**Product**
An automatic filling machine for small glass cosmetic bottles. It stands on a pallet line, ahead of an existing capper.

**Who needs it**
Line integrators, who fit each machine to one customer's site. Hand filling is slow there, and uneven levels show through frosted glass.

**Output**
- 1,000 bottles an hour with the 70 ml bottle and lotions up to 0.3 Pa·s; thicker ones may run slower.
- Doses from 20 to 100 ml.
- Levels alike within ±1 mm, though glass capacity varies by ±1 ml.
- One person loads and unloads bottles by hand, and tops up lotion at most every 15 minutes.

**Bottles**
- First bottle: 40 mm diameter, 104 mm tall; neck 17 mm, mouth 12 mm, bead 14 mm below the mouth. Glass may be 1 mm over size.
- Later: 35 to 45 mm diameter, 100 to 120 mm tall, same neck.
- Change of bottle and lotion: one hour, one person.

**Fits to**
- Capper on the right: draws in two-bottle carriers 110 mm wide at 220 mm pitch, bottles 120 mm apart, 900 mm above the floor. Carriers return 145 mm in front.
- 230 V, 3 kW; air at 6 bar.
- Integrator's 7-inch operator panel, VESA 75.

**Site**
- Space: 2.5 x 1.2 m, 2.0 m high. Mass: 400 kg at most, for the goods lift.
- Room at 15 to 30 °C; spills are wiped up daily. The lotion path is rinsed at 80 °C.

**Safety**
- No more than 150 N on a trapped hand within the operator's reach.
- Emergency stops to ISO 13850 at both ends.

**Business**
- 20 machines a year; works cost €30,000.
- The maker is a small special-machine builder with two fitters. Tooling for this product alone may cost €5,000.

## Design

**What the brief comes down to**

- 1,000 bottles an hour, two to a carrier, leaves 7.2 s per carrier.
- Glass capacity varies by 1 ml. At the fill line, 77 mm above its foot, the bottle is about 23 mm wide inside (410 mm²), so 1 ml moves the level by 2.4 mm. An exact dose alone misses ±1 mm.
- At 46 ml/s, a 73 ml dose takes 1.6 s.

**1. Fill at one station, level at the next**

The left column overfills two bottles slightly. The right column sucks the previous pair down to one height. Doing both at one station would add a rise, a second dive and the suction: 0.65 + 0.9 + 1.6 = 3.2 s. My cycle is 6.1 s, so that would make 9.3 s, or about 770 bottles an hour.

**2. Push the row, don't belt it**

A belt under the needles needs gaps between the carriers, and a stop finger with its own cylinder at each station. Instead the carriers, 219.8 mm long at 220 mm pitch, slide on HDPE beds and push each other, and a sprung ball locates each of the two at work.

- The pusher's rack must draw back in line with the row, so new carriers come from the side. A belt brings them along a lane 170 mm behind, and an air cylinder sweeps them across. It has only two end positions, so a sixth servo would be wasted money.
- The pusher stops at 237 mm when it has a new carrier to bring, or 457 mm when none has come. That calls for a servo: 200 W, 10:1 gearbox, 20-tooth module 2 pinion.
- Motor and gearbox push with about 300 N at rated torque. A slip hub set at 2.8 N m limits this to 2.8 / 0.020 = 140 N. The row and its detents need an estimated 80 N, still to be tested.
- 25 mm stays free behind the drawn-back pad, the finger gap of ISO 13854.

**3. Hold the bottle loosely, centre its neck**

Each carrier holds two bottles between acetal vees of 130° with 0.8 mm play a side, which admits oversize glass. Along the lane that lets a bottle wander 0.8 / cos 65° = 1.9 mm, while a 6 mm needle has only 3 mm each side in the mouth. The 1.1 mm left over must also cover crooked necks and the carrier's own play. A funnelled cup therefore comes down on the bead first; its 17.6 mm bore centres the neck within 0.3 mm.

The jaw bars shift 4 mm each way, which changes the diameter by 2 x 4 x sin 65° = 7.25 mm.

Fourteen carriers need 56 jaws, or 1,120 a year. A mould would use up the tooling budget, so they are milled.

**4. Two identical columns**

- Each slide has a 200 W servo on a 16 x 10 ball screw: 2π x 0.64 x 0.9 / 0.010 = 360 N. That is far more than some 3 kg of slide and nozzles needs. But all five servos share one 60 mm flange, and columns and dosers share one bearing housing and coupling, which saves cost and spares.
- If both nozzles jam on the way down at the drive's 1,080 N peak, the weak point is the pair of M6 screws that hold the arm, 9 mm from the edge it tips on: 1,080 x 135 / 9 / 2 = 8.1 kN each. A class 70 stainless screw yields at about 9 kN, and a jam of one nozzle alone loads one screw more. So the drive is set to trip at 100 N going down, which leaves under 1.5 kN a screw.
- The full 1,080 N would put 1,080 x 172 / 65 = 2.9 kN on each rail block, rated 11.4 kN.
- A 24 V brake holds the slide when power goes.
- Foot, back and top are milled aluminium, screwed together with two 25 mm posts in front. A welded column would need machining after welding.
- The needles start 18 mm above the bottle's floor and rise 70 mm while filling, so the lotion falls only a short way and foams little.

**5. Piston dosers**

Timed flow from a pressure tank is cheaper, but flow follows viscosity: a lotion 10% thinner gives about 10% more. A piston doesn't care.

- A 36 mm bore and 120 mm stroke give 122 ml.
- The needle alone (4.4 mm bore, 149 mm long) takes 2.2 bar at 0.3 Pa·s and 46 ml/s. I allow 3.5 bar in all, to be tested: 0.35 x 1,018 mm² = 356 N. The 400 W motor gives 720 N.
- The PTFE piston is 0.4 mm smaller than its barrel. A rinse 60 K above room temperature closes that by about 0.25 mm.
- The three-way plug and its block are both 316 and grow together. The plug is hard-chromed against galling.
- The drive hangs below the deck. A cup with a wiper catches what passes the piston.

**6. Hopper and receiver**

The hopper holds 24 litres to the brim and stands above the dosers, so they stay flooded.

Suction removes about 1 litre an hour. One 1.3-litre jar would stop the line several times a shift. Two glass chambers with a flap valve let the lower one drain while the upper one stays under vacuum.

**7. Frame, cabinet, cables and hoses**

- The frame is 40 x 40 x 2 tube in 304, under a 10 mm deck of about 120 kg. The deck takes threads up to M8 directly. A 15 mm deck would add 60 kg.
- The cabinet hangs in the base's right end, where it takes no floor space of its own. Cables enter through its floor from drip loops. Cable grommets stand 12 mm above the deck, clear of spills.
- The lines of the slide motors and nozzle valves arch over the column tops. Lotion hoses hang free and come off at clamp ferrules.
- HDPE beds 1,096 mm long grow about 3 mm over 15 K. They lie 4 mm apart, on M6 screws in 7.5 mm holes.

**Making**

- Frame: sawn tube, welded. Deck: laser-cut, then drilled, tapped and reamed.
- Panels and guards: laser-cut; guards folded.
- Column, doser and carrier plates: milled aluminium, anodised. Both sides must be reachable.
- Beds: routed HDPE, with 7 mm corner radii in the windows.
- Nozzle bodies, ferrules and valve plugs: turned 316. Barrels: bored and ground.
- Hopper: spun cone and lid, rolled shell.
- Rack and pinion: C45, toothed and blackened.
- Bought: servos, drives, screws, rails, drum motors, cylinders, valves, seals, cabinet and controls.

**Assembly and service**

1. Weld the frame; fit feet, deck and cabinet.
2. Hang drums and index drive; lay beds and belts.
3. Build the columns on the bench, set them on the deck, and clamp in the nozzles. Line the nozzles up over real necks in a carrier, then ream and dowel the column feet.
4. Lower each doser through its 140 x 70 mm window; the crosshead is 132 x 50.
5. Fit receiver and hopper, then close the panels.
6. Set the carriers in, then screw the sprung balls in against them.

For cleaning, wing nuts free the valve block and barrel, and the knurled needle holders unscrew by hand.

**Check against the brief**

- 1,000 bottles an hour: to be tested; the planned 6.1 s gives 1,180.
- 20 to 100 ml: met, 122 ml a stroke.
- Level ±1 mm: to be tested.
- 15 minutes between top-ups: met, 24 / (1,000 x 0.073) h = 20 minutes from the brim with the 70 ml bottle, or 17 to the tip of the level probe, which has 3 litres below it. Doses of 100 ml at the same pace would leave only 13 minutes, so the controller must let no more than 80 litres an hour through: 800 such bottles, and 21 / 80 h = 16 minutes. The brief asks for 1,000 only with the 70 ml bottle.
- Top-up by one person: missed. The rim is 1,398 mm up, a high lift for a pail, so before release the machine must get a pump that raises the lotion from the floor. Its type, its flow with thick lotions and its way in through the lid are to be worked out. Rinsing it counts in the one-hour change.
- Loading and unloading by one person: to be timed; 7.2 s must do for swapping two bottles and moving their carrier to the infeed lane.
- Bottle range: diameters met, 33 to 47 mm; heights missed at 100 mm as drawn. With the usual level holders a 100 mm bottle would put the levelling slide 1,091 mm up, past its low-limit switch at 1,092 mm. So a second pair, 6 mm longer and with suction tubes to match, must come in the box for bottles under 104 mm: the slide then stands at 1,091 + 6 = 1,097 mm. They screw in by hand.
- One-hour change: to be tested. A new diameter means resetting 28 carrier screws, and the valve plugs need a hex key.
- Capper and panel fits: met; carriers 110 mm wide at 220 mm pitch, bottles 120 mm apart, lane 900 mm up, return 145 mm in front, panel holes 75 x 75 mm.
- Floor space: met, 2,224 x 1,028 mm over rack guard, feet and hopper. The screen and the pump must stay within the 2.5 x 1.2 m too; the corner behind the arm suits a pump that rolls clear of the cabinet door.
- Height: met for the hard parts, 1,524 mm. The crown of the cable arches, above 1,690 mm with the slides up, is to be measured.
- 400 kg: to be weighed. The estimate is 320 kg, but deck, tubes and panels alone come to about 210, so it may end nearer 360, before the screen and the pump. If the full parts list passes 400 kg, the deck must be cut out where nothing stands, and the openings closed with thin sheet against spills.
- 3 kW: met as drawn; servos 1.4 kW, 24 V supply 0.24 kW. Drive losses and the pump must fit into the other 1.36 kW.
- Air at 6 bar: enough for the transfer's 121 N; the consumption, ejector included, is to be worked out.
- Room temperature: met for the beds; the cabinet's own heat at 30 °C is to be tested. 80 °C rinse: to be tested, hoses and pump included.
- 150 N on a hand: missed as a guaranteed limit. Transfer (121 N) and cups (about 50 N with their weight) stay below it. Index (140 N) is only 7% under, and a friction hub can scatter more, so its push must be measured and the hub set lower if need be. The slides trip at 100 N going down, but that is a drive setting, and going up they can exceed 150 N. So a screen round the columns, dosers, hopper and receiver must come with the machine, with carrier openings that no hand can reach the slides through, and a switch that stops the slides through the safety relay when it is opened. Its doors, openings, mass and cost are to be worked out.
- Emergency stops at both ends: met as to place, one 360 mm in from the left end and one on the arm's last leg; the stop circuit is to be tested to ISO 13850.
- €30,000: not costed; a priced parts list is due before release. Shared drives, stock servos, an air-driven transfer and no moulds serve it.
- €5,000 of tooling, and 20 machines a year with two fitters: the mandrels for cone and lid are to be priced, the assembly hours estimated.

One more open point: the dosers have no relief valve. A stalled drive reaches 2,150 N / 1,018 mm² = 21 bar, so the dose hose is braided, 8 x 12 mm, and rated for 25 bar at the rinse's 80 °C. The clamps and the wing-nutted barrel joint are to be tested at 25 bar too; if either leaks, a relief valve must be added. The model doesn't yet include the pump, the screen with its switch or the second pair of level holders.

design.py (build123d, millimetres) builds the pieces and their assembly, and ends with product, the parts list, where each made piece names the folder of its shop programs. Part 1 of 6:

FILE: design.py
"""Inline cosmetic bottle filler: three carrier lanes, two nozzle columns, two piston dosers, hopper and vacuum receiver."""

import collections
import functools
import itertools
import math

from build123d import *


UP, DOWN, LEFT, RIGHT, FRONT, BACK = (0, 0, 1), (0, 0, -1), (-1, 0, 0), (1, 0, 0), (0, -1, 0), (0, 1, 0)
CENTRE = [(0, 0)]


def pair(x, y=0):
    return [(-x, y), (x, y)]


def four(x, y):
    return pair(x, -y) + pair(x, y)


def polar(radius, angles):
    return [(radius * math.cos(math.radians(a)), radius * math.sin(math.radians(a))) for a in angles]


def about(centres, pattern):
    return [(cx + x, cy + y) for cx, cy in centres for x, y in pattern]


# Threads and screw holes
COARSE = {3: 0.5, 4: 0.7, 5: 0.8, 6: 1, 8: 1.25, 10: 1.5, 16: 2}
CLEARANCE = {3: 3.4, 4: 4.5, 5: 5.5, 6: 6.6, 8: 9}
CAP_HEAD = {3: 5.5, 4: 7, 5: 8.5, 6: 10, 8: 13}
HEX_KEY = {3: 2.5, 4: 3, 5: 4, 6: 5, 8: 6}
LEAD_IN, WASHER_T, WASHER_RECESS, RIVET_NUT_D, TOMMY_BAR = 0.5, 1.6, 13, 6, 5
PINCH_SEAT, COUPLING_PINCH, GEARBOX_PINCH, COLLAR_PINCH = 4.5, 10, 10.5, 11.5  # screws of slit hubs
PORT, BIG_PORT = (10, 1), (20, 1.5)  # ports of the suction and drain side, M10 x 1 and M20 x 1.5, with thread sealant
GASKET_T, GASKET_SET = 2, 1.6  # flat gaskets, free and squeezed
SENSOR_THREAD, SWITCH_L = (8, 1), 42

# Frame, panels and deck
LANE_Z, DECK_Z, DECK_T = 900, 880, 10  # heights over the floor
UNDER_Z = DECK_Z - DECK_T
TUBE, TUBE_WALL, SHEET, CLADDING = 40, 2, 1.5, 1.2
LEG_X, LEG_Y, LEG_Z = (-1010, 370), (-320, 540), 70  # base 1420 x 900
ARM_X, ARM_Y = 1090, (-250, 80)  # the arm carries the lanes on to the next machine
ARM_TUBE_L, ARM_MID = ARM_X - LEG_X[1] - TUBE, ((ARM_X + LEG_X[1]) / 2, sum(ARM_Y) / 2)
BASE_MID = (sum(LEG_X) / 2, sum(LEG_Y) / 2)
BASE_L, BASE_W = LEG_X[1] - LEG_X[0] + TUBE, LEG_Y[1] - LEG_Y[0] + TUBE
FEET = [(x, y) for x in LEG_X for y in LEG_Y] + [(ARM_X, y) for y in ARM_Y]
RAIL_Z = (170, UNDER_Z - TUBE / 2)
MID_RAIL_X, CONTROL_RAIL_X = -680, 160
PANEL_Z = (RAIL_Z[0] - TUBE / 2, UNDER_Z - 2)
LEG_SCREW_Z, RAIL_SCREW_X, PAN_SCREW_X, CONTROL_SCREW_Y = (230, 770), (-230, 230), (-550, 0, 550), (-40, 470)
LUG, LUG_T = 40, 8
LUGS = [(x, y) for x in (-640, 260) for y in (LEG_Y[0] + TUBE, LEG_Y[1] - TUBE)] + [(LEG_X[0] + TUBE, 400), (800, ARM_Y[1] - TUBE), (ARM_X - TUBE, -20)]
DECK_X, DECK_LIP = (-1090, 1110), 5
GROMMET_D, GROMMET_H = 32, 12  # their rims stand above a spill
GROMMETS = {"left": (-100, 275), "right": (100, 275), "desk": (-810, -270), "cups": (0, 100), "queue": (-800, 300), "return": (-960, -45), "doser 1": (-240, 440), "doser 2": (-70, 440)}

# Lanes
FRONT_Y, REAR_Y = -145, 170  # return and infeed lanes; the filling lane lies on y = 0
LANE_W, BED_W, BED_H, BED_SCREW_Z = 111, 122, 25, 9
BELT_W, BELT_T, DRUM_D, DRUM_L = 100, 2, 80, 110
DRUM_Z = LANE_Z - BELT_T - DRUM_D / 2
DRUM_WINDOW, BED_WINDOW, WINDOW_W = 92, 84, 114
TAKE_UP, CROWN, CROWN_L = 20, 0.5, 25  # an idler moves so far each way: 2% of the long belt in all
DEAD_PLATE_X, DEAD_PLATE_L, DEAD_PLATE_T, DEAD_PLATE_SCREWS = 36, 32, 3, [(47, -40), (47, 40)]  # from the drum's axis
DEAD_PLATE_Z = LANE_Z - 0.5 - DEAD_PLATE_T
MOTOR_DRUMS, IDLER_DRUMS = [(-925, FRONT_Y), (-285, REAR_Y)], [(945, FRONT_Y), (-900, REAR_Y)]  # the infeed belt runs on under the carrier at the stop
AXLE_D, AXLE_FLATS, AXLE_HALF = 17, 13, 77
HANGER_T, HANGER_H, HANGER_Y, HANGER_SLOT = 20, 26, 67, 30
HANGER_SCREWS, TENSION_Y = pair(26, 4), -4
IDLER_SLOT, IDLER_WALL = AXLE_D + 2 * TAKE_UP + 1, 14
IDLER_SCREWS = pair((IDLER_SLOT + IDLER_WALL) / 2, HANGER_SCREWS[1][1])  # amid the hanger's end walls, out of the axle's way
RETURN_BED_L, RETURN_BED_SCREWS, SKIRT_SCREW_X = (DECK_X[1] - DECK_X[0]) / 2, four(220, 35), (-470, 470)
RETURN_BEDS = [(DECK_X[0] + RETURN_BED_L / 2, FRONT_Y), (DECK_X[1] - RETURN_BED_L / 2, FRONT_Y)]
SKIRT_T, SKIRT_H, SKIRT_SCREW_Z = 3, 31, 8
TRANSFER_X, TRANSFER_W, TRANSFER_BEVEL, TRANSFER_SCREWS = -345, 246, 2, about([(0, 20)], four(90, 50))
BED_FRONT_Y, BED_REAR_Y = FRONT_Y + BED_W / 2, 68
FILLING_BED_L, FILLING_BED_SCREWS = (DECK_X[1] - TRANSFER_X - TRANSFER_W / 2) / 2, four(200, 35)
FILLING_BEDS = [(DECK_X[1] - k * FILLING_BED_L, 0) for k in (1.5, 0.5)]
INFEED_BED_L, INFEED_BED_SCREWS = TRANSFER_X + TRANSFER_W / 2 - DECK_X[0], about([(65, 0)], four(210, 35))
INFEED_BED = (DECK_X[0] + INFEED_BED_L / 2, REAR_Y)
BED_GAP, BED_END_GAP, LANE_STOP_HOLE = 1, 4, 9  # the beds grow with heat
SWEEP_Y, SWEEP_L, SWEEP_T, SWEEP_H = REAR_Y + LANE_W / 2 - 0.2, 216, 18, 25  # the transfer pusher is 2 short of the next carrier and of the stop
SWEEP_Z, SWEEP_SCREWS, BLADE_L, BLADE_W, BLADE_H = LANE_Z + 1, pair(12, 15), 120, 16, 8
TRANSFER_CYLINDER_L, TRANSFER_CYLINDER_W, TRANSFER_CYLINDER_H, TRANSFER_PORTS = 208, 64, 33, pair(6, 27)
TRANSFER_PLATE_Y, TRANSFER_GUIDES, RISER_T, RISER_Y, RISER_SCREWS = -13, pair(23, TRANSFER_CYLINDER_H / 2), 18, (30, 180), pair(13)
TRANSFER_CYLINDER_Y, TRANSFER_CYLINDER_SCREWS = SWEEP_Y + SWEEP_T - TRANSFER_PLATE_Y, about([(0, y) for y in RISER_Y], RISER_SCREWS)
TRANSFER_COVER, TRANSFER_COVER_Y = (232, 100, 54), 378  # length, width, height
RACK_GUARD, RACK_GUARD_AT, GUARD_END_SCREWS = (538, 76, 54), (-819, 46), pair(25, DECK_T / 2)
HAT_BRIM, HAT_SCREW_OUT, BEND_R = 17, 11, 2
BELT_GUARD = (ARM_TUBE_L - 10, ARM_Y[1] - ARM_Y[0] - 2 * HAT_SCREW_OUT, 21)
END_STOP, END_STOP_W, END_STOP_H, END_STOP_SCREWS = (-199, 165), 40, 52, pair(10)
STOP_SWITCH_Y, STOP_SWITCH_Z = 11, LANE_Z + 6  # each stop has a switch that sees the carrier's nose
LANE_STOP, LANE_STOP_T, LANE_STOP_H, LANE_STOP_SCREWS = (-995, FRONT_Y), 30, 20, [(0, -25), (0, 25)]  # the operator takes the returned carriers off here
QUEUE_POST, QUEUE_POST_H, QUEUE_EYE_Z = (-750, 243), 104, 55

# Carriers and bottles
PITCH, NECKS = 220, pair(60)
CARRIER_L, CARRIER_W, CARRIER_T = PITCH - 0.2, 110, 8
JAW_L, JAW_W, JAW_H, JAW_Y, JAW_VEE = 74, 20, 26, 23, 130
PEG_D, PEG_L, PEGS, JAW_SCREW = 6, 7, pair(26), [(0, -4.5)]
JAW_BAR_T, BRIDGE_W, BRIDGE_L, BRIDGE_H, BRIDGE_EDGE = 9, 36, 100, 17, 1
JAW_SETTING = 4  # each jaw bar is set so far in or out, for bottles of 33 to 47
BRIDGE_SCREWS, BRIDGE_GAP = [(0, -JAW_Y), (0, JAW_Y)], 0.3  # the bridge bears on the jaw bars, not on the plate
END_PLATE_T, END_PLATE_SCREWS = 3, pair(10, 12) + [(0, 5)]
BOTTLE_D, BOTTLE_H, BOTTLE_PLAY = 40, 104, 0.8  # moulded glass is up to 1 over size
RETURN_CARRIERS = [(-569 + k * PITCH, FRONT_Y) for k in range(6)]
ROW_CARRIERS = [((k - 0.5) * PITCH, 0) for k in range(5)]
INFEED_CARRIERS = [(TRANSFER_X - k * PITCH, REAR_Y) for k in range(3)]
DIMPLE_X, DIMPLE_D = 60, 4  # a sprung ball brakes and locates each carrier under the nozzles
DETENTS = [(x + DIMPLE_X, LANE_W / 2 + 0.5) for x, _ in ROW_CARRIERS[:2]]
DETENT_L, DETENT_W, DETENT_H, DETENT_SCREWS = 32, 16, 32, pair(10, 8)
PLUNGER_L, PLUNGER_BALL, PLUNGER_STROKE = 16, 4.5, 1.5

# Index pusher
FEED_STROKE = ROW_CARRIERS[0][0] - TRANSFER_X  # pushes a carrier from the transfer bed under the needles, and the row one pitch on
PAD_T, PAD_GAP, PAD_SCREWS = 10, 2, [(8, 5), (8, 15)]
INDEX_STROKE = PAD_GAP + FEED_STROKE + PITCH  # moves the row on when no carrier has come
MODULE, PINION_TEETH, BACKLASH, PINION_W, PINION_BORE = 2, 20, 0.15, 10, 24
CASE_L, CASE_H, CASE_SCREWS, CASE_SCREW_Z = 56, 53, pair(18, -28) + [(0, 50)], 14
RACK, RACK_L, RACK_Z = 20, 602, 908
RACK_END_X, RACK_Y = TRANSFER_X - PITCH / 2 - PAD_GAP - PAD_T, 17  # its nose and its pitch line
FINGER_GAP, PINION_R = 25, MODULE * PINION_TEETH / 2  # ISO 13854, left behind the pad
PINION = (RACK_END_X - FINGER_GAP - CASE_L / 2, RACK_Y - PINION_R)
RACK_BACK = RACK - MODULE
RACK_FIRST_GAP, RACK_GAPS = PINION[0] - RACK_END_X + 3 * math.pi * MODULE, 80
SHOE_L, SHOE_W, SHOE_SCREW_X = 64, 40, (-24, 24)
SHOE_X, INDEX_RAIL_Y = PINION[0] - CASE_L / 2 - SHOE_L / 2 - INDEX_STROKE, RACK_Y + RACK_BACK + SHOE_W / 2
INDEX_RAIL_L, INDEX_RAIL_X = 520, SHOE_X + INDEX_STROKE / 2
INDEX_SWITCHES = [(-970, 26), (-620, 26)]  # the rack's tail passes them: reference and front limit
GEARBOX_D, GEARBOX_L, GEARBOX_PILOT, GEARBOX_SCREWS = 60, 72, 40, polar(26, range(0, 360, 90))
GEARBOX_SHAFT, GEARBOX_CLAMP_Z, KEY_W, KEY_L, KEY_Z, KEY_X = 14, 13 - GEARBOX_L, 5, 25, 20, 4
SLIP_HUB_D, SLIP_HUB_Z, SLIP_THREAD, PINION_Z = 34, 5, (22, 1), RACK_Z - UNDER_Z  # slips at 2.8 N m, which is 140 N on the pad

# Size 15 profile rail
RAIL_W, RAIL_PITCH, RAIL_SEAT, BLOCK_H, BLOCK_SCREWS = 15, 60, 9.7, 28, four(13, 13)
STOP_D, STOP_L, STOP_TIP_D, STOP_SLEEVE_L = 14, 38, 9, 12
INDEX_STOP = (SHOE_X - (SHOE_L + STOP_D) / 2, INDEX_RAIL_Y)

# Screw drive of the columns and dosers; z = 0 is the motor's face
MOTOR_PLATE_T, MOTOR_PILOT, MOTOR_FLANGE_T, MOTOR_SCREWS = 12, 50, 7, polar(35, range(45, 360, 90))
SLIDE_MOTOR_L, SLIDE_CAP_L, DOSER_MOTOR_L, DOSER_CAP_L, INDEX_MOTOR_L = 64, 54, 90, 28, 64
HOUSING_W, HOUSING_D, HOUSING_SPIGOT, HOUSING_SCREWS = 75, 40, 38, four(31, 12)
SHOULDER_Z, THRUST_W, COUPLING_Z = -86, 8, -53
CAP_T, CAP_SCREWS, CAP_NIP = 5, four(22, 12), 0.2
NUT_D, NUT_FLANGE_T, NUT_SCREWS = 28, 10, polar(19, range(45, 360, 90))

# Column; x and y are taken from the ball screw
COLUMN_Y = 172
COLUMNS = pair(PITCH / 2, COLUMN_Y)
FOOT_T, FOOT_SCREWS, FOOT_DOWELS = 20, four(56, 50), [(-56, -25), (56, 10)]
TOP_Z, SEAT = 1401, 2
INSIDE_Z = (DECK_Z + FOOT_T, TOP_Z - MOTOR_PLATE_T)
INSIDE_H = INSIDE_Z[1] - INSIDE_Z[0]
POST_D, POSTS = 25, pair(33.5, -62)
BACK_Y, BACK_T, BACK_W = 61, 15, 90
BACK_SCREWS, COLUMN_SCREW_GRIP = pair(20, BACK_Y + BACK_T / 2), 5.5
COVER_SCREW_Z = (40, 245, 450)
STRIP_Y, STRIP_W, STRIP_T = -30, 44, 3
COLUMN_RAIL_L, COLUMN_RAIL_Z = 460, 1157
SLIDE_LEAD, FOOT_BEARING_Z = 10, 890
SLIDE_TRAVEL, SLIDE_LOW_Z = 180, 1090  # the nut bracket's underside at its lowest
SLIDE_Z = (1220, 1177)
PLATE_T, PLATE_Y = 10, BACK_Y - BLOCK_H - 10
SLIDE_BLOCK_Z, SLIDE_WING_H, SLIDE_SCREW_X = (20, 85), 60, 23
ARM_W, ARM_T, ARM_STEP, HEAD_W, HEAD_Y = 40, 15, 2, 60, -46
RISER_H, ARM_SCREWS = 40, pair(11, HEAD_Y)
BRACKET_W, BRACKET_H, BRACKET_SCREWS = 68, 32, pair(28, 25)  # the cheeks that carry the head past the cover strip
STOP_X, SWITCH_X, SWITCH_Z, SWITCH_GAP = -37.5, 36, (1092, 1300, 1325), 1  # low limit, home and high limit
STOP_Z = (SLIDE_LOW_Z - STOP_D / 2, SLIDE_LOW_Z + SLIDE_TRAVEL + SLIDE_WING_H + STOP_D / 2)
BAR_L, BAR_W, BAR_H, SLIT, LEVER_X = 156, 30, 16, 4.4, 41
BAR_Z = RISER_H + ARM_T
LEVER_ANGLES = (218, 195, -49, -62)
SPINDLE_Y, SPINDLE_D, SPINDLE_LOW_Z = -94, 8, 942  # leaves a finger's room between handwheel and motor
LIFT_Y, LIFT_Z, LIFT_T, LIFT_STEP, LIFT_ROD_L = -70, 974, 14, 8, 45
LIFT_STROKE, LIFT_NOSE, LIFT_PORT_Z, LIFT_PORT_ANGLE = 25, (12, 1.25), (-5.5, -61.5), 30  # ISO 6432, bore 10
CUP_HEIGHT = (-20, 30)
CENTRING_Z, CENTRING_BLOCK_Z = 1072, -37
GUIDE_BUSH_SCREWS = pair(10.5)
CENTRING_BAR_Y, CENTRING_BAR_H = 27, 32  # behind the nozzles
HOLDER_T, HOLDER_SCREWS, CUP_THREAD, CUP_RING_T = 6, pair(7, CENTRING_BAR_Y), (24, 1), 3

# Handwheel set; z = 0 is the face that it stands on
COLLAR_L, COUNTER_BLOCK_H, COUNTER_SCREWS, COUNTER_PIN = 8, 15, pair(8.5, 14.5), [(0, 15)]
HANDWHEEL_Z, SPINDLE_TOP, HANDLE_R, HANDLE_ANGLES = 37, 54, 35, (100, -25, -62)
SLEEVE_SCREW_Z, WHEEL_SCREW_Z = 21.8, 7

# Bottle sensors
SENSOR_WHEEL, PEDESTAL_H, PEDESTAL_SCREWS = (-563, -32), 62, pair(8, 13)
SENSOR_POSTS, EYE_X = about([(TRANSFER_X + 19, -71)], NECKS), -19
SENSOR_BAR_Z, SENSOR_BAR_T, SENSOR_POST_L, SENSOR_Z, SENSOR_HEIGHT = 790, 15, 220, 988, (-25, 25)
SENSOR_POST_D, SENSOR_POST_BORE, SENSOR_SPINDLE_LOW_Z, SENSOR_BUSH_SCREWS = 10, 5, 753, pair(14.5)

# Nozzle; z = 0 is the top of its bar
BODY_D, BODY_L, INLET_Z, INLET_ANGLES = 22, 93, -69, (118, 72, 25, 50)
GLAND_THREAD, HOLDER_THREAD, SPRING_CUP_THREAD = (12, 1), (16, 1), (18, 1)
VALVE_SEAT_Z, VALVE_LIFT = -83, 5
GLAND_DEPTH, STEM_SEAL_BORE, STEM_SEAL_Z = 11, 9.4, (-16, -13.2)  # the O-ring has a plain bore of its own under the thread
HOLDER_Z = -BODY_L - 0.4  # a holder bears on the valve seat, not on the body, and so seals it
YOKE_W, YOKE_H, YOKE_FOOT = 32, 59, 4
VALVE_CYLINDER_H, VALVE_CYLINDER_SCREWS, VALVE_PORT_Z = 33, [(-9, -9), (9, 9)], (9, 26)
STEM_COUPLING_Z = (19, 48)
NEEDLE_D, NEEDLE_WALL, NEEDLE_TIP_Z, SUCTION_TIP_Z = 6, 0.8, -232, -172
CONE_Z, CONE_LIFT = -138, 6
SPRING_WIRE, SPRING_OD, SPRING_FITTED, SPRING_FREE, SPRING_COILS = 0.8, 9.5, 20, 26, 7
FERRULE_D, FERRULE_RIM, BEAD_CIRCLE, BEAD_R, FERRULE_GASKET_T = 25, 3.6, 20.2, 0.75, 1  # DIN 32676 mini clamp ferrules
SMALL_BORE, LARGE_BORE = 9.5, 15.8  # at their joint faces, as for 1/2 and 3/4 inch tube
INLET_FERRULE_L, PORT_FERRULE_L, HOSE_FERRULE_L, TAIL_L = 14, 18, 28, 22
INLET_SPIGOT = 9  # locates the ferrule for welding

# Doser
DOSERS = [(-190, 360), (-30, 360)]
DOSER_WINDOW, DOSER_BASE_T, DOSER_BASE_SCREWS = (140, 70), 15, four(68, 43)
DOSE_BORE, DOSE_STROKE, DOSE_LEAD = 36, 120, 10
BARREL_D, BARREL_Z, BARREL_L = 45, 883, 141
GUIDE_D, GUIDES, DOSER_MOTOR_Z = 16, pair(48), 554
CROSSHEAD_Z, CROSSHEAD_H = 670, 40
RAM_D, RAM_FLANGE_T, PISTON_Z, PISTON_L, PISTON_SEAL_Z, PISTON_STUD = 25, 6, 869, 34, (20, 28), 23
LEAK_CUP_D, LEAK_CUP_H, LEAK_CUP_FLOOR, LEAK_CUP_SCREWS, LEAK_ANGLE = 64, 32, 8, [(0, -27), (0, 27)], 25
WIPER_D, WIPER_H = 35, 5
VALVE_W, VALVE_L, VALVE_H, VALVE_Z, PLUG_D, PLUG_Z, PLUG_BORE = 55, 64, 45, 1020, 22, 26, 9
TIE_RODS, VALVE_SCREWS = four(21, 26), [(-12, -12), (12, 12)]
ACTUATOR_L, ACTUATOR_W, ACTUATOR_PORTS = 46, 42, (14, 34)

# Hopper
HOPPER, HOPPER_D, HOPPER_T = (0, 460), 400, 2
RING_Z, RING_T, SHELL_H = 1286, 6, 106
HOPPER_POSTS = polar(217, (-130, -50, 20, 160))
CONE_BOTTOM_Z, CONE_FLAT_R, CONE_LIP = 1084, 26, 12
OUTLET_L, SHUT_OFF_L, MANIFOLD_L, BRANCH_DROP, BRANCH_D, BRANCH_R = 20, 64, 56, 46, 12, 7  # outlet, valve and manifold hang on clamps
LID_R, LID_RIM, PROBE = 201, 8, (42, -60)

# Vacuum receiver
RECEIVER, RECEIVER_D, GLASS_D, GLASS_WALL, RECESS = (283, 160), 140, 115, 5, 5
SUMP_H, MIDDLE_H, RECEIVER_LID_H, CHAMBER_H = 82, 35, 33, 153
MIDDLE_Z = DECK_Z + SUMP_H + CHAMBER_H
RECEIVER_LID_Z = MIDDLE_Z + MIDDLE_H + CHAMBER_H
RECEIVER_TOP_Z = RECEIVER_LID_Z + RECEIVER_LID_H
RECEIVER_RODS = polar(64, range(45, 360, 90))
SUCTION_ANGLES, SUCTION_Z, SPOUT_R = (-150, -118), 17, 36
VENT_ANGLE, VENT_Z, DRAIN_Z, DRAIN_L, DRAIN_TAIL_L, FLOAT = 90, 14, 54, 62, 46, (2, 26)
LID_PORT_ANGLES = (*SUCTION_ANGLES, VENT_ANGLE)  # the last is for the balance hose
PIPE_D, PIPE_WALL, PIPE_R, PIPE_AT, PIPE_TOP_Z, PIPE_LOW_Z = 20, 2, 25, (336, 81), 1411, 840
PIPE_BORE = PIPE_D - 2 * PIPE_WALL
GAUGE_Z, GAUGE_BOSS_L, GAUGE_SPIGOT = 1100, 18, 8
PIPE_ANGLE = math.degrees(math.atan2(PIPE_AT[1] - RECEIVER[1], PIPE_AT[0] - RECEIVER[0]))
STUB_L, PIPE_FERRULE_L = 18, 10
PIPE_TAIL_L, PIPE_HOLE = 28, 25
PIPE_START_Z = RECEIVER_TOP_Z + STUB_L + FERRULE_GASKET_T + PIPE_FERRULE_L

# Controls, placed by y and z
CONTROL_X, CONTROL_T, CONTROL_Y, CONTROL_Z = CONTROL_RAIL_X + TUBE / 2, 3, (-65, 495), (300, 725)
CABINET_X, CABINET_Y, CABINET_Z = CONTROL_X + CONTROL_T, (-85, 515), (245, 745)
CABINET_FOOT, CABINET_FRONT, CABINET_WALL, CABINET_STUD_L, DOOR_T = 3, 212, 1.25, 24, 16  # from its carrier
CABINET_SCREWS = [(y, z) for y in CONTROL_SCREW_Y for z in (320, 705)]
HINGE, HINGE_Z = (CABINET_Y[1] + 6, CABINET_FRONT + 4), (320, 670)
CABLE_ENTRY, ENTRY_SIZE, ENTRY_T, MAINS_GLAND = (230, 160), (270, 56), 8, (-40, 120)  # in the cabinet's floor
ENTRY_HOLES = [(14 * k - 119, 14 * row) for k in range(18) for row in (-1, 0, 1)]
FANS, FAN_SCREWS, FILTER_T = [(420, 110), (660, 110)], four(35.75, 35.75), 12  # air goes in at the front wall and out at the rear one
AMPLIFIERS, AMPLIFIER_SCREWS = [(20 + 70 * k, 600) for k in range(5)], [(0, -86), (0, 86)]
DIN_RAIL, DIN_RAIL_L, DIN_SCREWS = (215, 410), 540, pair(260) + CENTRE
DIN_Y = {"Breaker": -20, "Mains filter": 25, "Contactor": 74, "Power supply": 132, "Safety relay": 190, "Plc": 290, "Terminals": 419}
BOARD, BOARD_SIZE, BOARD_T, BOARD_SCREWS, STANDOFF_L = (420, 590), (80, 60), 1.6, four(35, 25), 10
BOARD_TERMINALS = {"supply": (-16, -22), "release": (14, -22), "left brake": (-16, 22), "right brake": (14, 22)}
ISLAND, EJECTOR, TRAP = (250, 400), (-10, 630), (-10, 470)  # behind the cabinet
ISLAND_SCREWS, AIR_SCREWS, ISOLATOR_SCREWS = pair(95), pair(38), [(0, -68), (0, 68)]
ISOLATOR, AIR_UNIT, AIR_INLET, PANEL_GLANDS = (-140, 680), (-250, 400), (-175, 290), [(-200, 500), (-264, 770)]  # on the fixed panel beside the door
EARTH_STUDS, DECK_EARTH, PANEL_EARTH = [(0, 320), (40, 320), (80, 320)], (90, 180), (-200, 580)  # for the cord, the deck and the switch's panel
MAINS_PLUG_D, MAINS_PLUG_X = 54, 720
STAND, STAND_T, STAND_H, STAND_SCREWS, VESA = (-900, -300), 5, 330, pair(35, 40), about([(0, 270)], four(37.5, 37.5))
STOP_STATION, RESET_STATION, FAR_STOP_Z, STATION_H, STATION_SCREWS = (-730, -262), (-1020, -262), 770, 53, pair(40)

SCREWS = {
    "Deck screw": ("ISO4762", 8, 16), "Panel screw": ("ISO7380", 4, 12), "Pan screw": ("ISO7380", 4, 12),
    "Bed screw": ("ISO4762", 6, 20), "Detent screw": ("ISO4762", 4, 40), "Lane stop screw": ("ISO4762", 6, 45), "Skirt screw": ("ISO7380", 4, 16),
    "Hanger screw": ("ISO4762", 6, 35), "Tension screw": ("ISO4017", 5, 35), "Take-up screw": ("ISO4017", 5, 55), "Transfer pusher screw": ("ISO10642", 5, 25),
    "Transfer cylinder screw": ("ISO4762", 4, 50), "Guard screw": ("ISO7380", 4, 8), "End stop screw": ("ISO4762", 6, 60),
    "Bridge screw": ("ISO10642", 4, 20), "End plate screw": ("ISO7380", 3, 8),
    "Rail screw": ("ISO4762", 4, 16), "Block screw": ("ISO4762", 4, 10), "Shoe screw": ("ISO4762", 5, 35), "Pad screw": ("ISO4762", 4, 12),
    "Case screw": ("ISO4762", 6, 25), "Gearbox screw": ("ISO10642", 5, 16), "Pinion set screw": ("ISO4026", 4, 4),
    "Motor screw": ("ISO4762", 5, 16), "Housing screw": ("ISO4762", 5, 16), "Cap screw": ("ISO4762", 4, 12), "Nut screw": ("ISO4762", 5, 20),
    "Foot screw": ("ISO4762", 8, 20), "Column screw": ("ISO4762", 6, 16), "Cover screw": ("ISO7380", 4, 8), "Plate screw": ("ISO4762", 5, 16),
    "Arm screw": ("ISO4762", 6, 20), "Bar screw": ("ISO4762", 8, 30), "Guide bush screw": ("ISO4762", 3, 12), "Lift rod screw": ("ISO4762", 5, 16),
    "Centring bar screw": ("ISO4762", 5, 25), "Holder screw": ("ISO4762", 4, 12), "Counter screw": ("ISO4762", 4, 16),
    "Collar screw": ("ISO4026", 4, 4), "Wheel screw": ("ISO4026", 4, 4), "Sleeve screw": ("ISO4026", 3, 3),
    "Coupling screw": ("ISO4762", 3, 12), "Gearbox clamp screw": ("ISO4762", 4, 12), "Stop collar screw": ("ISO4762", 4, 12),
    "Pedestal screw": ("ISO4762", 5, 20), "Sensor bush screw": ("ISO4762", 4, 12), "Post set screw": ("ISO4026", 6, 6), "Sensor clamp screw": ("ISO4762", 4, 10),
    "Valve cylinder screw": ("ISO4762", 3, 35), "Doser base screw": ("ISO4762", 6, 25), "Guide screw": ("ISO4762", 6, 16), "Ram screw": ("ISO4762", 5, 16),
    "Leak cup screw": ("ISO4762", 4, 40), "Valve cover screw": ("ISO4762", 4, 10), "Actuator screw": ("ISO4762", 4, 50),
    "Queue post screw": ("ISO4762", 8, 20), "Post stud": ("ISO4026", 8, 20), "Jaw screw": ("ISO4762", 3, 12), "Dead plate screw": ("ISO10642", 3, 10),
    "Hopper screw": ("ISO4762", 8, 16), "Cabinet carrier screw": ("ISO7380", 4, 16), "Device screw": ("ISO7380", 4, 8), "Board screw": ("ISO7380", 3, 8), "Fan screw": ("ISO7380", 4, 12),
    "Cabinet screw": ("ISO4762", 6, 10), "Panel device screw": ("ISO7380", 4, 12),
    "Earth screw": ("ISO7380", 4, 8), "Stand screw": ("ISO4762", 6, 12), "Touch panel screw": ("ISO7380", 4, 12), "Stop station screw": ("ISO7380", 4, 8),
}


# Features. Each works on the open BuildPart, and is noted on its piece for the list of threads and for the machines.

STANDING, HANGING = (Align.CENTER, Align.CENTER, Align.MIN), (Align.CENTER, Align.CENTER, Align.MAX)
NOTED = []


def piece(make):
    @functools.cache
    @functools.wraps(make)
    def noting():
        NOTED.clear()
        part = make()
        part.features = list(NOTED)
        return part
    return noting


def on(level, points=CENTRE, way=UP):
    """Places on the face at that level which looks that way; points are the two other coordinates, in the order x, y, z."""
    k = [abs(v) for v in way].index(1)
    return [Plane((*p[:k], level, *p[k:]), x_dir=BACK if k == 0 else RIGHT, z_dir=way).location for p in points]


def radial(radius, z, angles):
    return [Rot(0, 0, a) * on(radius, [(0, z)], RIGHT)[0] for a in angles]


def note(kind, places, **sizes):
    NOTED.extend(dict(kind=kind, at=tuple(p.position), way=tuple(p.z_axis.direction), **sizes) for p in places)


def slab(x, y, z, mode=Mode.ADD):
    """A box; each size is (from, to), or one length about the middle."""
    spans = [s if isinstance(s, tuple) else (-s / 2, s / 2) for s in (x, y, z)]
    with Locations(tuple(sum(s) / 2 for s in spans)):
        Box(*(b - a for a, b in spans), mode=mode)


def boss(places, d, height):
    with Locations(*places):
        Cylinder(d / 2, height, align=STANDING)


def hexagon(z, flats, height):
    with BuildSketch(Plane.XY.offset(z)) as outline:
        RegularPolygon(flats / 2, 6, major_radius=False)
    extrude(outline.sketch, height)


def drill(places, d, depth, kind="drill", **sizes):
    with Locations(*places):
        Cylinder(d / 2, depth, align=HANGING, mode=Mode.SUBTRACT)
    note(kind, places, d=d, depth=depth, **sizes)


def passage(places, d, depth):
    """A drilling that meets another, and ends in the drill's point."""
    drill(places, d, depth)
    with Locations(*[place * Pos(0, 0, -depth) for place in places]):
        Cone(0, d / 2, 0.3 * d, align=HANGING, mode=Mode.SUBTRACT)


def countersink(places, d, mouth):
    with Locations(*places):
        Cone(d / 2, mouth / 2, (mouth - d) / 2, align=HANGING, mode=Mode.SUBTRACT)
    note("sink", places, d=mouth, depth=(mouth - d) / 2)


def bevel(edge, size):
    """A lead-in along a straight edge at the rear of a floor."""
    note("bevel", on(0), ends=[tuple(edge @ 0), tuple(edge @ 1)], size=size)
    chamfer(edge, size)


def recess(places, d, depth):
    """A round pocket with a flat floor."""
    drill(places, d, depth, "recess")


def ream(places, d, depth):
    drill(places, d, depth, "ream")
    countersink(places, d, d + 2 * LEAD_IN)


def seat(places, d, depth):
    """An H7 bore with a shoulder and a lead-in."""
    drill(places, d, depth, "seat")
    countersink(places, d, d + 2 * LEAD_IN)


def tap(places, size, depth, blind=True):
    d, pitch = size if isinstance(size, tuple) else (size, COARSE[size])
    core, core_depth = round(d - pitch + 0.001, 1), depth + 3 * pitch * blind
    drill(places, d, depth, "tap", pitch=pitch)
    if blind:
        drill(places, core, core_depth)
    else:
        note("drill", places, d=core, depth=core_depth)


def counterbore(places, size, through, sunk):
    drill(places, CLEARANCE[size], through)
    recess(places, CAP_HEAD[size] + 1, sunk)


def pinch(low, high, x, size):
    """Slits a hub on its +x side, with a screw hole across the slit."""
    slab((0, 40), 1.5, (low, high), Mode.SUBTRACT)
    at = [(x, (low + high) / 2)]
    counterbore(on(-20, at, FRONT), size, 20, 20 - PINCH_SEAT)
    tap(on(0.75, at, FRONT), size, 9, blind=False)


def thread(size, low, high):
    """An outside thread on the piece's axis."""
    d, pitch = size if isinstance(size, tuple) else (size, COARSE[size])
    note("thread", on(high), d=d, depth=high - low, pitch=pitch)


def turned(outside, inside=()):
    """A body of revolution about z; both profiles are (diameter, z) from the bottom up."""
    bore = list(inside) or [(0, outside[0][1]), (0, outside[-1][1])]
    with BuildSketch(Plane.XZ) as half:
        Polygon(*[(d / 2, z) for d, z in [*outside, *reversed(bore)]], align=None)
    revolve(half.sketch, Axis.Z)
    note("turned", on(0), outside=list(outside), inside=list(inside))


def bar(d, low, high, edge=LEAD_IN):
    """The profile of a round length with both edges chamfered."""
    return [(d - 2 * edge, low), (d, low + edge), (d, high - edge), (d - 2 * edge, high)]


def stud(size, shoulder, tip):
    """The profile, from the bottom up, of a threaded end with its relief and its chamfer."""
    d, pitch = size if isinstance(size, tuple) else (size, COARSE[size])
    s, root, relief = math.copysign(1, tip - shoulder), round(d - 1.5 * pitch, 1), max(2, 2 * pitch)
    thread(size, *sorted((shoulder + s * relief, tip)))
    return [(root, shoulder), (root, shoulder + s * relief), (d, shoulder + s * relief), (d, tip - s * (d - root) / 2), (root, tip)][::int(s)]


def ring(bore, d, height):
    with BuildPart() as part:
        with BuildSketch():
            Circle(d / 2)
            Circle(bore / 2, mode=Mode.SUBTRACT)
        extrude(amount=height)
    return part.part


@functools.cache
def make_screw(standard, d, length):
    with BuildPart() as screw:
        shank = [(0.8 * d, -length), (d, 0.1 * d - length)]
        head, key = {
            "ISO4017": ([(d, 0)], 0),
            "ISO4762": ([(d, 0), (CAP_HEAD[d], 0), (CAP_HEAD[d], 0.9 * d), (0.9 * CAP_HEAD[d], d)], HEX_KEY[d]),
            "ISO7380": ([(d, 0), (1.9 * d, 0), (1.9 * d, 0.08 * d), (1.7 * d, 0.25 * d), (1.3 * d, 0.45 * d), (0.85 * d, 0.55 * d)], 0.63 * d),
            "ISO10642": ([(d, -0.62 * d), (2.24 * d, 0)], 0.63 * d),
            "ISO4026": ([(d, 0)], 0.5 * d),
        }[standard]
        turned(shank + head)
        if key:
            with BuildSketch(Plane.XY.offset(head[-1][1])):
                RegularPolygon(key / 2, 6, major_radius=False)
            extrude(amount=-0.45 * d, mode=Mode.SUBTRACT)
        else:
            hexagon(0, 1.6 * d, 0.7 * d)
    return screw.part


# Frame, panels and deck

def square_tube(low, high):
    with BuildSketch(Plane.XY.offset(low)) as section:
        RectangleRounded(TUBE, TUBE, 1.5 * TUBE_WALL)
        RectangleRounded(TUBE - 2 * TUBE_WALL, TUBE - 2 * TUBE_WALL, 0.5 * TUBE_WALL, mode=Mode.SUBTRACT)
    extrude(section.sketch, high - low)


@piece
def make_leg():
    with BuildPart() as leg:
        square_tube(0, UNDER_Z - LEG_Z)
        for way in (FRONT, LEFT):
            drill(on(-TUBE / 2, [(0, z - LEG_Z) for z in LEG_SCREW_Z], way), RIVET_NUT_D, TUBE_WALL)
    return leg.part


@piece
def make_arm_leg():
    with BuildPart() as leg:
        square_tube(0, UNDER_Z - LEG_Z)
        drill(on(-TUBE / 2, [(0, FAR_STOP_Z - LEG_Z + z) for z, _ in STATION_SCREWS], FRONT), RIVET_NUT_D, TUBE_WALL)
    return leg.part


@piece
def make_long_tube():
    with BuildPart() as tube:
        square_tube(TUBE - BASE_L / 2, BASE_L / 2 - TUBE)
        drill(on(-TUBE / 2, [(0, x) for x in RAIL_SCREW_X], LEFT), RIVET_NUT_D, TUBE_WALL)
        drill(on(-TUBE / 2, [(0, x) for x in PAN_SCREW_X], FRONT), RIVET_NUT_D, TUBE_WALL)
    return tube.part


@piece
def make_cross_tube():
    with BuildPart() as tube:
        square_tube(TUBE - BASE_W / 2, BASE_W / 2 - TUBE)
        drill(on(TUBE / 2, [(0, y - BASE_MID[1]) for y in CONTROL_SCREW_Y], RIGHT), RIVET_NUT_D, TUBE_WALL)  # also vents for welding
    return tube.part


@piece
def make_arm_tube():
    with BuildPart() as tube:
        square_tube(0, ARM_TUBE_L)
        drill(on(-TUBE / 2, [(0, ARM_TUBE_L / 2 + x) for x, _ in hat_screws(*BELT_GUARD)[:2]], FRONT), RIVET_NUT_D, TUBE_WALL)
    return tube.part


@piece
def make_arm_tie():
    with BuildPart() as tube:
        square_tube(0, ARM_Y[1] - ARM_Y[0] - TUBE)
        drill(on(TUBE / 2, [(0, TUBE)], BACK), 3.3, TUBE_WALL)  # vent
    return tube.part


@piece
def make_rivet_nut():
    with BuildPart() as rivet_nut:  # its flush rim and the bulge behind the wall are left off
        boss(on(0, way=DOWN), RIVET_NUT_D, 10)
        drill(on(0), 4.8, 4)
        tap(on(-10, way=DOWN), 4, 6, blind=False)
    return rivet_nut.part


@piece
def make_deck_lug():
    with BuildPart() as lug:
        slab(LUG, LUG, (0, LUG_T))
        drill(on(LUG_T), 10, LUG_T)
    return lug.part


@piece
def make_tube_insert():
    with BuildPart() as insert:  # its ribs, which are crushed going in, are left off
        with BuildSketch():
            RectangleRounded(TUBE - 2 * TUBE_WALL, TUBE - 2 * TUBE_WALL, 3)
        extrude(amount=30)
        with BuildSketch():
            RectangleRounded(TUBE, TUBE, 3)
        extrude(amount=-5)
        tap(on(-5, way=DOWN), 16, 35, blind=False)
    return insert.part


@piece
def make_levelling_foot():
    with BuildPart() as foot:
        turned([(80, 0), (80, 6), (36, 15), (30, 19), (12, 19), (12, 26), (16, 26), (16, 134), (14, 135)])
        hexagon(26, 24, 9)
        thread(16, 35, 135)
    return foot.part


def nut(size, flats, height):
    with BuildPart() as part:
        hexagon(0, flats, height)
        tap(on(height), size, height, blind=False)
    return part.part


def wing_nut(size):
    hub = 1.3 * size
    with BuildPart() as part:
        turned([(2 * size, 0), (1.6 * size, hub)])
        with BuildSketch(Plane.XZ):
            Polygon(*[(size * x, size * z) for x, z in ((0.7, 0.3), (1.9, 1.2), (2.5, 2.3), (1.7, 2.6), (0.7, 1.2))], align=None)
            mirror(about=Plane.YZ)
        extrude(amount=0.2 * size, both=True)
        tap(on(hub), size, hub, blind=False)
    return part.part


@piece
def make_foot_nut():
    return nut(16, 24, 8)


def rail_holes(length):
    count = int((length - 12) // RAIL_PITCH) + 1
    return [((k - (count - 1) / 2) * RAIL_PITCH, 0) for k in range(count)]


def hat_screws(length, width, _height):
    return four(length / 2 - 25, width / 2 + HAT_SCREW_OUT)


GUARD_SCREWS = about([RACK_GUARD_AT], hat_screws(*RACK_GUARD)) + about([(TRANSFER_X, TRANSFER_COVER_Y)], [(y, x) for x, y in hat_screws(*TRANSFER_COVER)])
BELT_GUARD_SCREWS = about([ARM_MID], hat_screws(*BELT_GUARD))
BED_SCREWS = (about(RETURN_BEDS, RETURN_BED_SCREWS) + about(FILLING_BEDS, FILLING_BED_SCREWS) + about([INFEED_BED], INFEED_BED_SCREWS)
              + about([(TRANSFER_X, 0)], TRANSFER_SCREWS))
TRANSFER_AIR_HOLE = (TRANSFER_X, TRANSFER_CYLINDER_Y + TRANSFER_CYLINDER_L + GROMMET_D / 2 + 3.5)


@piece
def make_deck():
    edge = TUBE / 2 + DECK_LIP
    with BuildPart() as deck:
        with BuildSketch() as outline:
            Polygon((DECK_X[0], LEG_Y[0] - edge), (LEG_X[1] + edge, LEG_Y[0] - edge), (LEG_X[1] + edge, ARM_Y[0] - edge), (DECK_X[1], ARM_Y[0] - edge),
                    (DECK_X[1], ARM_Y[1] + edge), (LEG_X[1] + edge, ARM_Y[1] + edge), (LEG_X[1] + edge, LEG_Y[1] + edge), (DECK_X[0], LEG_Y[1] + edge), align=None)
            fillet(outline.vertices(), DECK_LIP)
            with Locations(*MOTOR_DRUMS):
                RectangleRounded(DRUM_WINDOW, WINDOW_W, 3, mode=Mode.SUBTRACT)
            with Locations(*IDLER_DRUMS):
                RectangleRounded(DRUM_WINDOW + 2 * TAKE_UP, WINDOW_W, 3, mode=Mode.SUBTRACT)
            with Locations(*DOSERS):
                RectangleRounded(*DOSER_WINDOW, 5, mode=Mode.SUBTRACT)
        extrude(amount=DECK_T)
        for d, points in ((GROMMET_D, [*GROMMETS.values(), TRANSFER_AIR_HOLE]), (GEARBOX_PILOT + 0.3, [PINION]), (PIPE_HOLE, [PIPE_AT]), (12, SENSOR_POSTS + [SENSOR_WHEEL] + about([RECEIVER], [FLOAT])),
                          (CLEARANCE[5], about([PINION], GEARBOX_SCREWS) + about([SENSOR_WHEEL], PEDESTAL_SCREWS)), (CLEARANCE[8], [QUEUE_POST])):
            drill(on(DECK_T, points), d, DECK_T)
        countersink(on(DECK_T, about([PINION], GEARBOX_SCREWS)), CLEARANCE[5], 11.2)
        ream(on(DECK_T, about(COLUMNS, FOOT_DOWELS)), 6, DECK_T)
        tapped = {
            4: GUARD_SCREWS + about([(INDEX_RAIL_X, INDEX_RAIL_Y)], rail_holes(INDEX_RAIL_L)) + about(SENSOR_POSTS, SENSOR_BUSH_SCREWS) + about(DETENTS, DETENT_SCREWS)
            + about([STOP_STATION, RESET_STATION], STATION_SCREWS) + about([(TRANSFER_X, TRANSFER_CYLINDER_Y)], TRANSFER_CYLINDER_SCREWS) + [DECK_EARTH],
            6: BED_SCREWS + about(MOTOR_DRUMS, four(HANGER_SCREWS[1][0], HANGER_Y + HANGER_SCREWS[1][1]))
            + about(IDLER_DRUMS, four(IDLER_SCREWS[1][0], HANGER_Y + IDLER_SCREWS[1][1])) + about([LANE_STOP], LANE_STOP_SCREWS)
            + about([END_STOP], END_STOP_SCREWS) + about([PINION], CASE_SCREWS) + about(DOSERS, DOSER_BASE_SCREWS) + about([RECEIVER], RECEIVER_RODS)
            + about([STAND], STAND_SCREWS),
            SENSOR_THREAD: INDEX_SWITCHES,
            8: LUGS + about(COLUMNS, FOOT_SCREWS) + about([HOPPER], HOPPER_POSTS) + [INDEX_STOP],
        }
        for size, points in tapped.items():
            tap(on(DECK_T, points), size, DECK_T, blind=False)
        tap(on(DECK_X[0], about([(RACK_GUARD_AT[1], 0)], GUARD_END_SCREWS), LEFT), 4, 8)
    return deck.part


PANEL_HOLE = 5.5  # wide, for the scatter of a welded frame
LONG_PANEL_SCREWS = [(s * (BASE_L - TUBE) / 2, z) for s in (-1, 1) for z in LEG_SCREW_Z] + [(x, z) for x in RAIL_SCREW_X for z in RAIL_Z]
END_PANEL_SCREWS = [(y, z) for y in LEG_Y for z in LEG_SCREW_Z]
PAN_SCREWS = [(x, s * (BASE_W - TUBE) / 2) for x in PAN_SCREW_X for s in (-1, 1)]
PANEL_DEVICE_SCREWS = about([ISOLATOR], ISOLATOR_SCREWS) + about([AIR_UNIT], AIR_SCREWS)
LEAK_DRAINS, LEAK_HOLE = about(DOSERS, [(80, 75)]), 14  # the leak hoses end under the machine, where a drip is seen


@piece
def make_long_panel():
    with BuildPart() as panel:
        slab(BASE_L - 4, PANEL_Z, (0, CLADDING))
        fillet(panel.edges().filter_by(Axis.Z), 3)
        drill(on(CLADDING, LONG_PANEL_SCREWS), PANEL_HOLE, CLADDING)
    return panel.part


def end_panel(thickness, vents):
    slab((LEG_Y[0] - TUBE / 2 + 2, LEG_Y[1] + TUBE / 2 - 2), PANEL_Z, (0, thickness))
    drill(on(thickness, END_PANEL_SCREWS), PANEL_HOLE, thickness)
    with BuildSketch() as slots:
        with Locations(*vents), GridLocations(1, 9, 1, 7):
            SlotOverall(62, 5)
    extrude(slots.sketch, thickness, mode=Mode.SUBTRACT)


@piece
def make_left_panel():
    with BuildPart() as panel:
        end_panel(CLADDING, about([(BASE_MID[1], 270)], pair(45)))
    return panel.part


@piece
def make_right_panel():
    with BuildPart() as panel:
        end_panel(SHEET, [(AIR_UNIT[0], ISOLATOR[1])])
        slab((CABINET_Y[0] - 3, LEG_Y[1] + TUBE), (CABINET_Z[0] - 3, CABINET_Z[1] + 3), 10, Mode.SUBTRACT)
        for width, drop in ((ARM_Y[1] - ARM_Y[0] + TUBE, 4), BELT_GUARD[1:]):  # passes the arm and its guard
            slab((ARM_MID[1] - width / 2 - 4, ARM_MID[1] + width / 2 + 4), (UNDER_Z - TUBE - drop - 3, UNDER_Z), 10, Mode.SUBTRACT)
        for points, d in (([ISOLATOR] + PANEL_GLANDS, 20.5), ([AIR_INLET], 16.5), ([PANEL_EARTH] + PANEL_DEVICE_SCREWS, CLEARANCE[4])):
            drill(on(SHEET, points), d, SHEET)
    return panel.part


@piece
def make_floor_pan():
    with BuildPart() as pan:
        with BuildSketch():
            RectangleRounded(BASE_L - 2 * TUBE - 4, BASE_W - 4, 3)
        extrude(amount=SHEET)
        drill(on(SHEET, PAN_SCREWS), PANEL_HOLE, SHEET)
        drill(on(SHEET, four(300, 200)), 8, SHEET)  # drains
        drill(on(SHEET, about([(-BASE_MID[0], -BASE_MID[1])], LEAK_DRAINS)), LEAK_HOLE, SHEET)
    return pan.part


@piece
def make_grommet():
    with BuildPart() as grommet:
        turned([(GROMMET_D + 0.6, -DECK_T - 1), (GROMMET_D + 0.6, 0), (GROMMET_D + 6, 0), (GROMMET_D + 6, 2), (GROMMET_D + 1, GROMMET_H)],
               [(GROMMET_D - 3, -DECK_T - 1), (GROMMET_D - 3, GROMMET_H)])
    return grommet.part


@piece
def make_hose_grommet():
    with BuildPart() as grommet:
        turned([(LEAK_HOLE + 0.4, -5), (LEAK_HOLE + 0.4, 0), (LEAK_HOLE + 5, 0), (LEAK_HOLE + 4, 2)], [(10, -5), (10, 2)])
    return grommet.part


# Lanes

@piece
def make_washer():
    return ring(6.4, 12, WASHER_T)


def bed_screws(floor, points):
    drill(on(floor, points), 7.5, floor)
    recess(on(floor, points), WASHER_RECESS, floor - BED_SCREW_Z)


def belt_bed(length, screws, motor_x=0, idler_x=0, skirt=()):
    """A lane's bed, with a window for each drum that it has."""
    floor = LANE_Z - BELT_T - DECK_Z
    with BuildSketch() as outline:
        Rectangle(length - BED_END_GAP, BED_W)
        for x, window in ((motor_x, BED_WINDOW), (idler_x, BED_WINDOW + 2 * TAKE_UP)):
            if x:
                with Locations((x, 0)):
                    RectangleRounded(window, WINDOW_W, 7, mode=Mode.SUBTRACT)
    extrude(outline.sketch, BED_H)
    slab(length, LANE_W, (floor, BED_H), Mode.SUBTRACT)
    bed_screws(floor, screws)
    if motor_x:
        outward, ledge = math.copysign(1, motor_x), DEAD_PLATE_Z - DECK_Z
        with BuildSketch(Plane.XY.offset(ledge)) as pocket, Locations((motor_x + outward * DEAD_PLATE_X, 0)):
            RectangleRounded(DEAD_PLATE_L + 1, BELT_W + 1, 7)
        extrude(pocket.sketch, BED_H, mode=Mode.SUBTRACT)
        tap(on(ledge, [(motor_x + outward * x, y) for x, y in DEAD_PLATE_SCREWS]), 3, 9)
    for x in skirt:
        tap(on(-BED_W / 2, [(x, SKIRT_SCREW_Z)], FRONT), 4, 15)


@piece
def make_return_bed():
    x, floor = RETURN_BEDS[0][0], LANE_Z - BELT_T - DECK_Z
    with BuildPart() as bed:
        belt_bed(RETURN_BED_L, RETURN_BED_SCREWS, motor_x=MOTOR_DRUMS[0][0] - x, skirt=SKIRT_SCREW_X)
        drill(on(floor, about([(LANE_STOP[0] - x, 0)], LANE_STOP_SCREWS)), LANE_STOP_HOLE, floor)
    return bed.part


@piece
def make_return_tail_bed():
    with BuildPart() as bed:
        belt_bed(RETURN_BED_L, RETURN_BED_SCREWS, idler_x=IDLER_DRUMS[0][0] - RETURN_BEDS[1][0], skirt=SKIRT_SCREW_X)
    return bed.part


@piece
def make_infeed_bed():
    x = INFEED_BED[0]
    with BuildPart() as bed:
        belt_bed(INFEED_BED_L, INFEED_BED_SCREWS, MOTOR_DRUMS[1][0] - x, IDLER_DRUMS[1][0] - x)
        slab((TRANSFER_X - PITCH / 2 - 5 - x, INFEED_BED_L), BED_W, (LANE_Z - BELT_T - DECK_Z, BED_H), Mode.SUBTRACT)  # no walls where the carrier leaves sideways
    return bed.part


def sliding_bed():
    slab(FILLING_BED_L - BED_END_GAP, (BED_FRONT_Y + BED_GAP, BED_REAR_Y), (0, BED_H))
    slab(FILLING_BED_L, LANE_W, (LANE_Z - DECK_Z, BED_H), Mode.SUBTRACT)
    bed_screws(LANE_Z - DECK_Z, FILLING_BED_SCREWS)

@piece
def make_filling_bed():
    with BuildPart() as bed:
        sliding_bed()
        with BuildSketch(), Locations(*[(x - FILLING_BEDS[0][0], LANE_W / 2 - 8) for x, _ in DETENTS]):
            RectangleRounded(DETENT_L + 4, 40, 7, align=(Align.CENTER, Align.MIN))
        extrude(amount=BED_H, mode=Mode.SUBTRACT)
    return bed.part


@piece
def make_outfeed_bed():
    with BuildPart() as bed:
        sliding_bed()
    return bed.part


@piece
def make_detent_block():
    with BuildPart() as block:
        slab(DETENT_L, (0, DETENT_W), (0, DETENT_H))
        drill(on(DETENT_H, DETENT_SCREWS), CLEARANCE[4], DETENT_H)
        tap(on(DETENT_W, [(0, LANE_Z + CARRIER_T / 2 - DECK_Z)], BACK), 8, DETENT_W, blind=False)
    return block.part


@piece
def make_plunger_body():
    """Its nose lies on z = 0."""
    with BuildPart() as body:
        turned(bar(8, -PLUNGER_L, 0, 0.8))
        thread(8, -PLUNGER_L, 0)
        drill(on(-0.3), PLUNGER_BALL + 0.1, PLUNGER_BALL - 0.3)
        drill(on(0), PLUNGER_BALL - 0.1, 0.3)  # the lip that keeps the ball in
        slab(8, 1.2, (-PLUNGER_L, 1.5 - PLUNGER_L), Mode.SUBTRACT)
    return body.part


@piece
def make_plunger_ball():
    with BuildPart() as ball, Locations((0, 0, PLUNGER_STROKE - PLUNGER_BALL / 2)):
        Sphere(PLUNGER_BALL / 2)
    return ball.part


@piece
def make_transfer_bed():
    """A carrier slides over it from the infeed belt, as far as the filling lane's front wall."""
    floor, rear = LANE_Z - DECK_Z, REAR_Y - BED_W / 2 - BED_GAP
    with BuildPart() as bed:
        slab(TRANSFER_W, (BED_FRONT_Y + BED_GAP, rear), (0, BED_H))
        slab(TRANSFER_W, (-LANE_W / 2, rear), (floor, BED_H), Mode.SUBTRACT)
        bevel(bed.edges().filter_by(Axis.X).group_by(Axis.Y)[-1].sort_by(Axis.Z)[-1], TRANSFER_BEVEL)
        drill(on(BED_H, about([(-TRANSFER_X, 0)], SENSOR_POSTS)), 12, BED_H)
        bed_screws(floor, TRANSFER_SCREWS)
    return bed.part


@piece
def make_transfer_pusher():
    """Its face, y = 0, sweeps a carrier across to the filling lane; its trailing blade holds the queue back meanwhile."""
    left, right = -SWEEP_L / 2, SWEEP_L / 2
    with BuildPart() as pusher:
        with BuildSketch() as outline:
            Polygon((left, 0), (right, 0), (right, SWEEP_T), (left + BLADE_W, SWEEP_T), (left + BLADE_W, BLADE_L), (left, BLADE_L), align=None)
            fillet(outline.vertices(), 7)
        extrude(amount=SWEEP_H)
        slab(SWEEP_L, (SWEEP_T + 8, BLADE_L), (BLADE_H, SWEEP_H), Mode.SUBTRACT)
        drill(on(0, SWEEP_SCREWS, FRONT), CLEARANCE[5], SWEEP_T)
        countersink(on(0, SWEEP_SCREWS, FRONT), CLEARANCE[5], 12.2)  # heads lie 0.5 deep
    return pusher.part


TRANSFER_PISTON_Y = (185, 195)  # drawn back
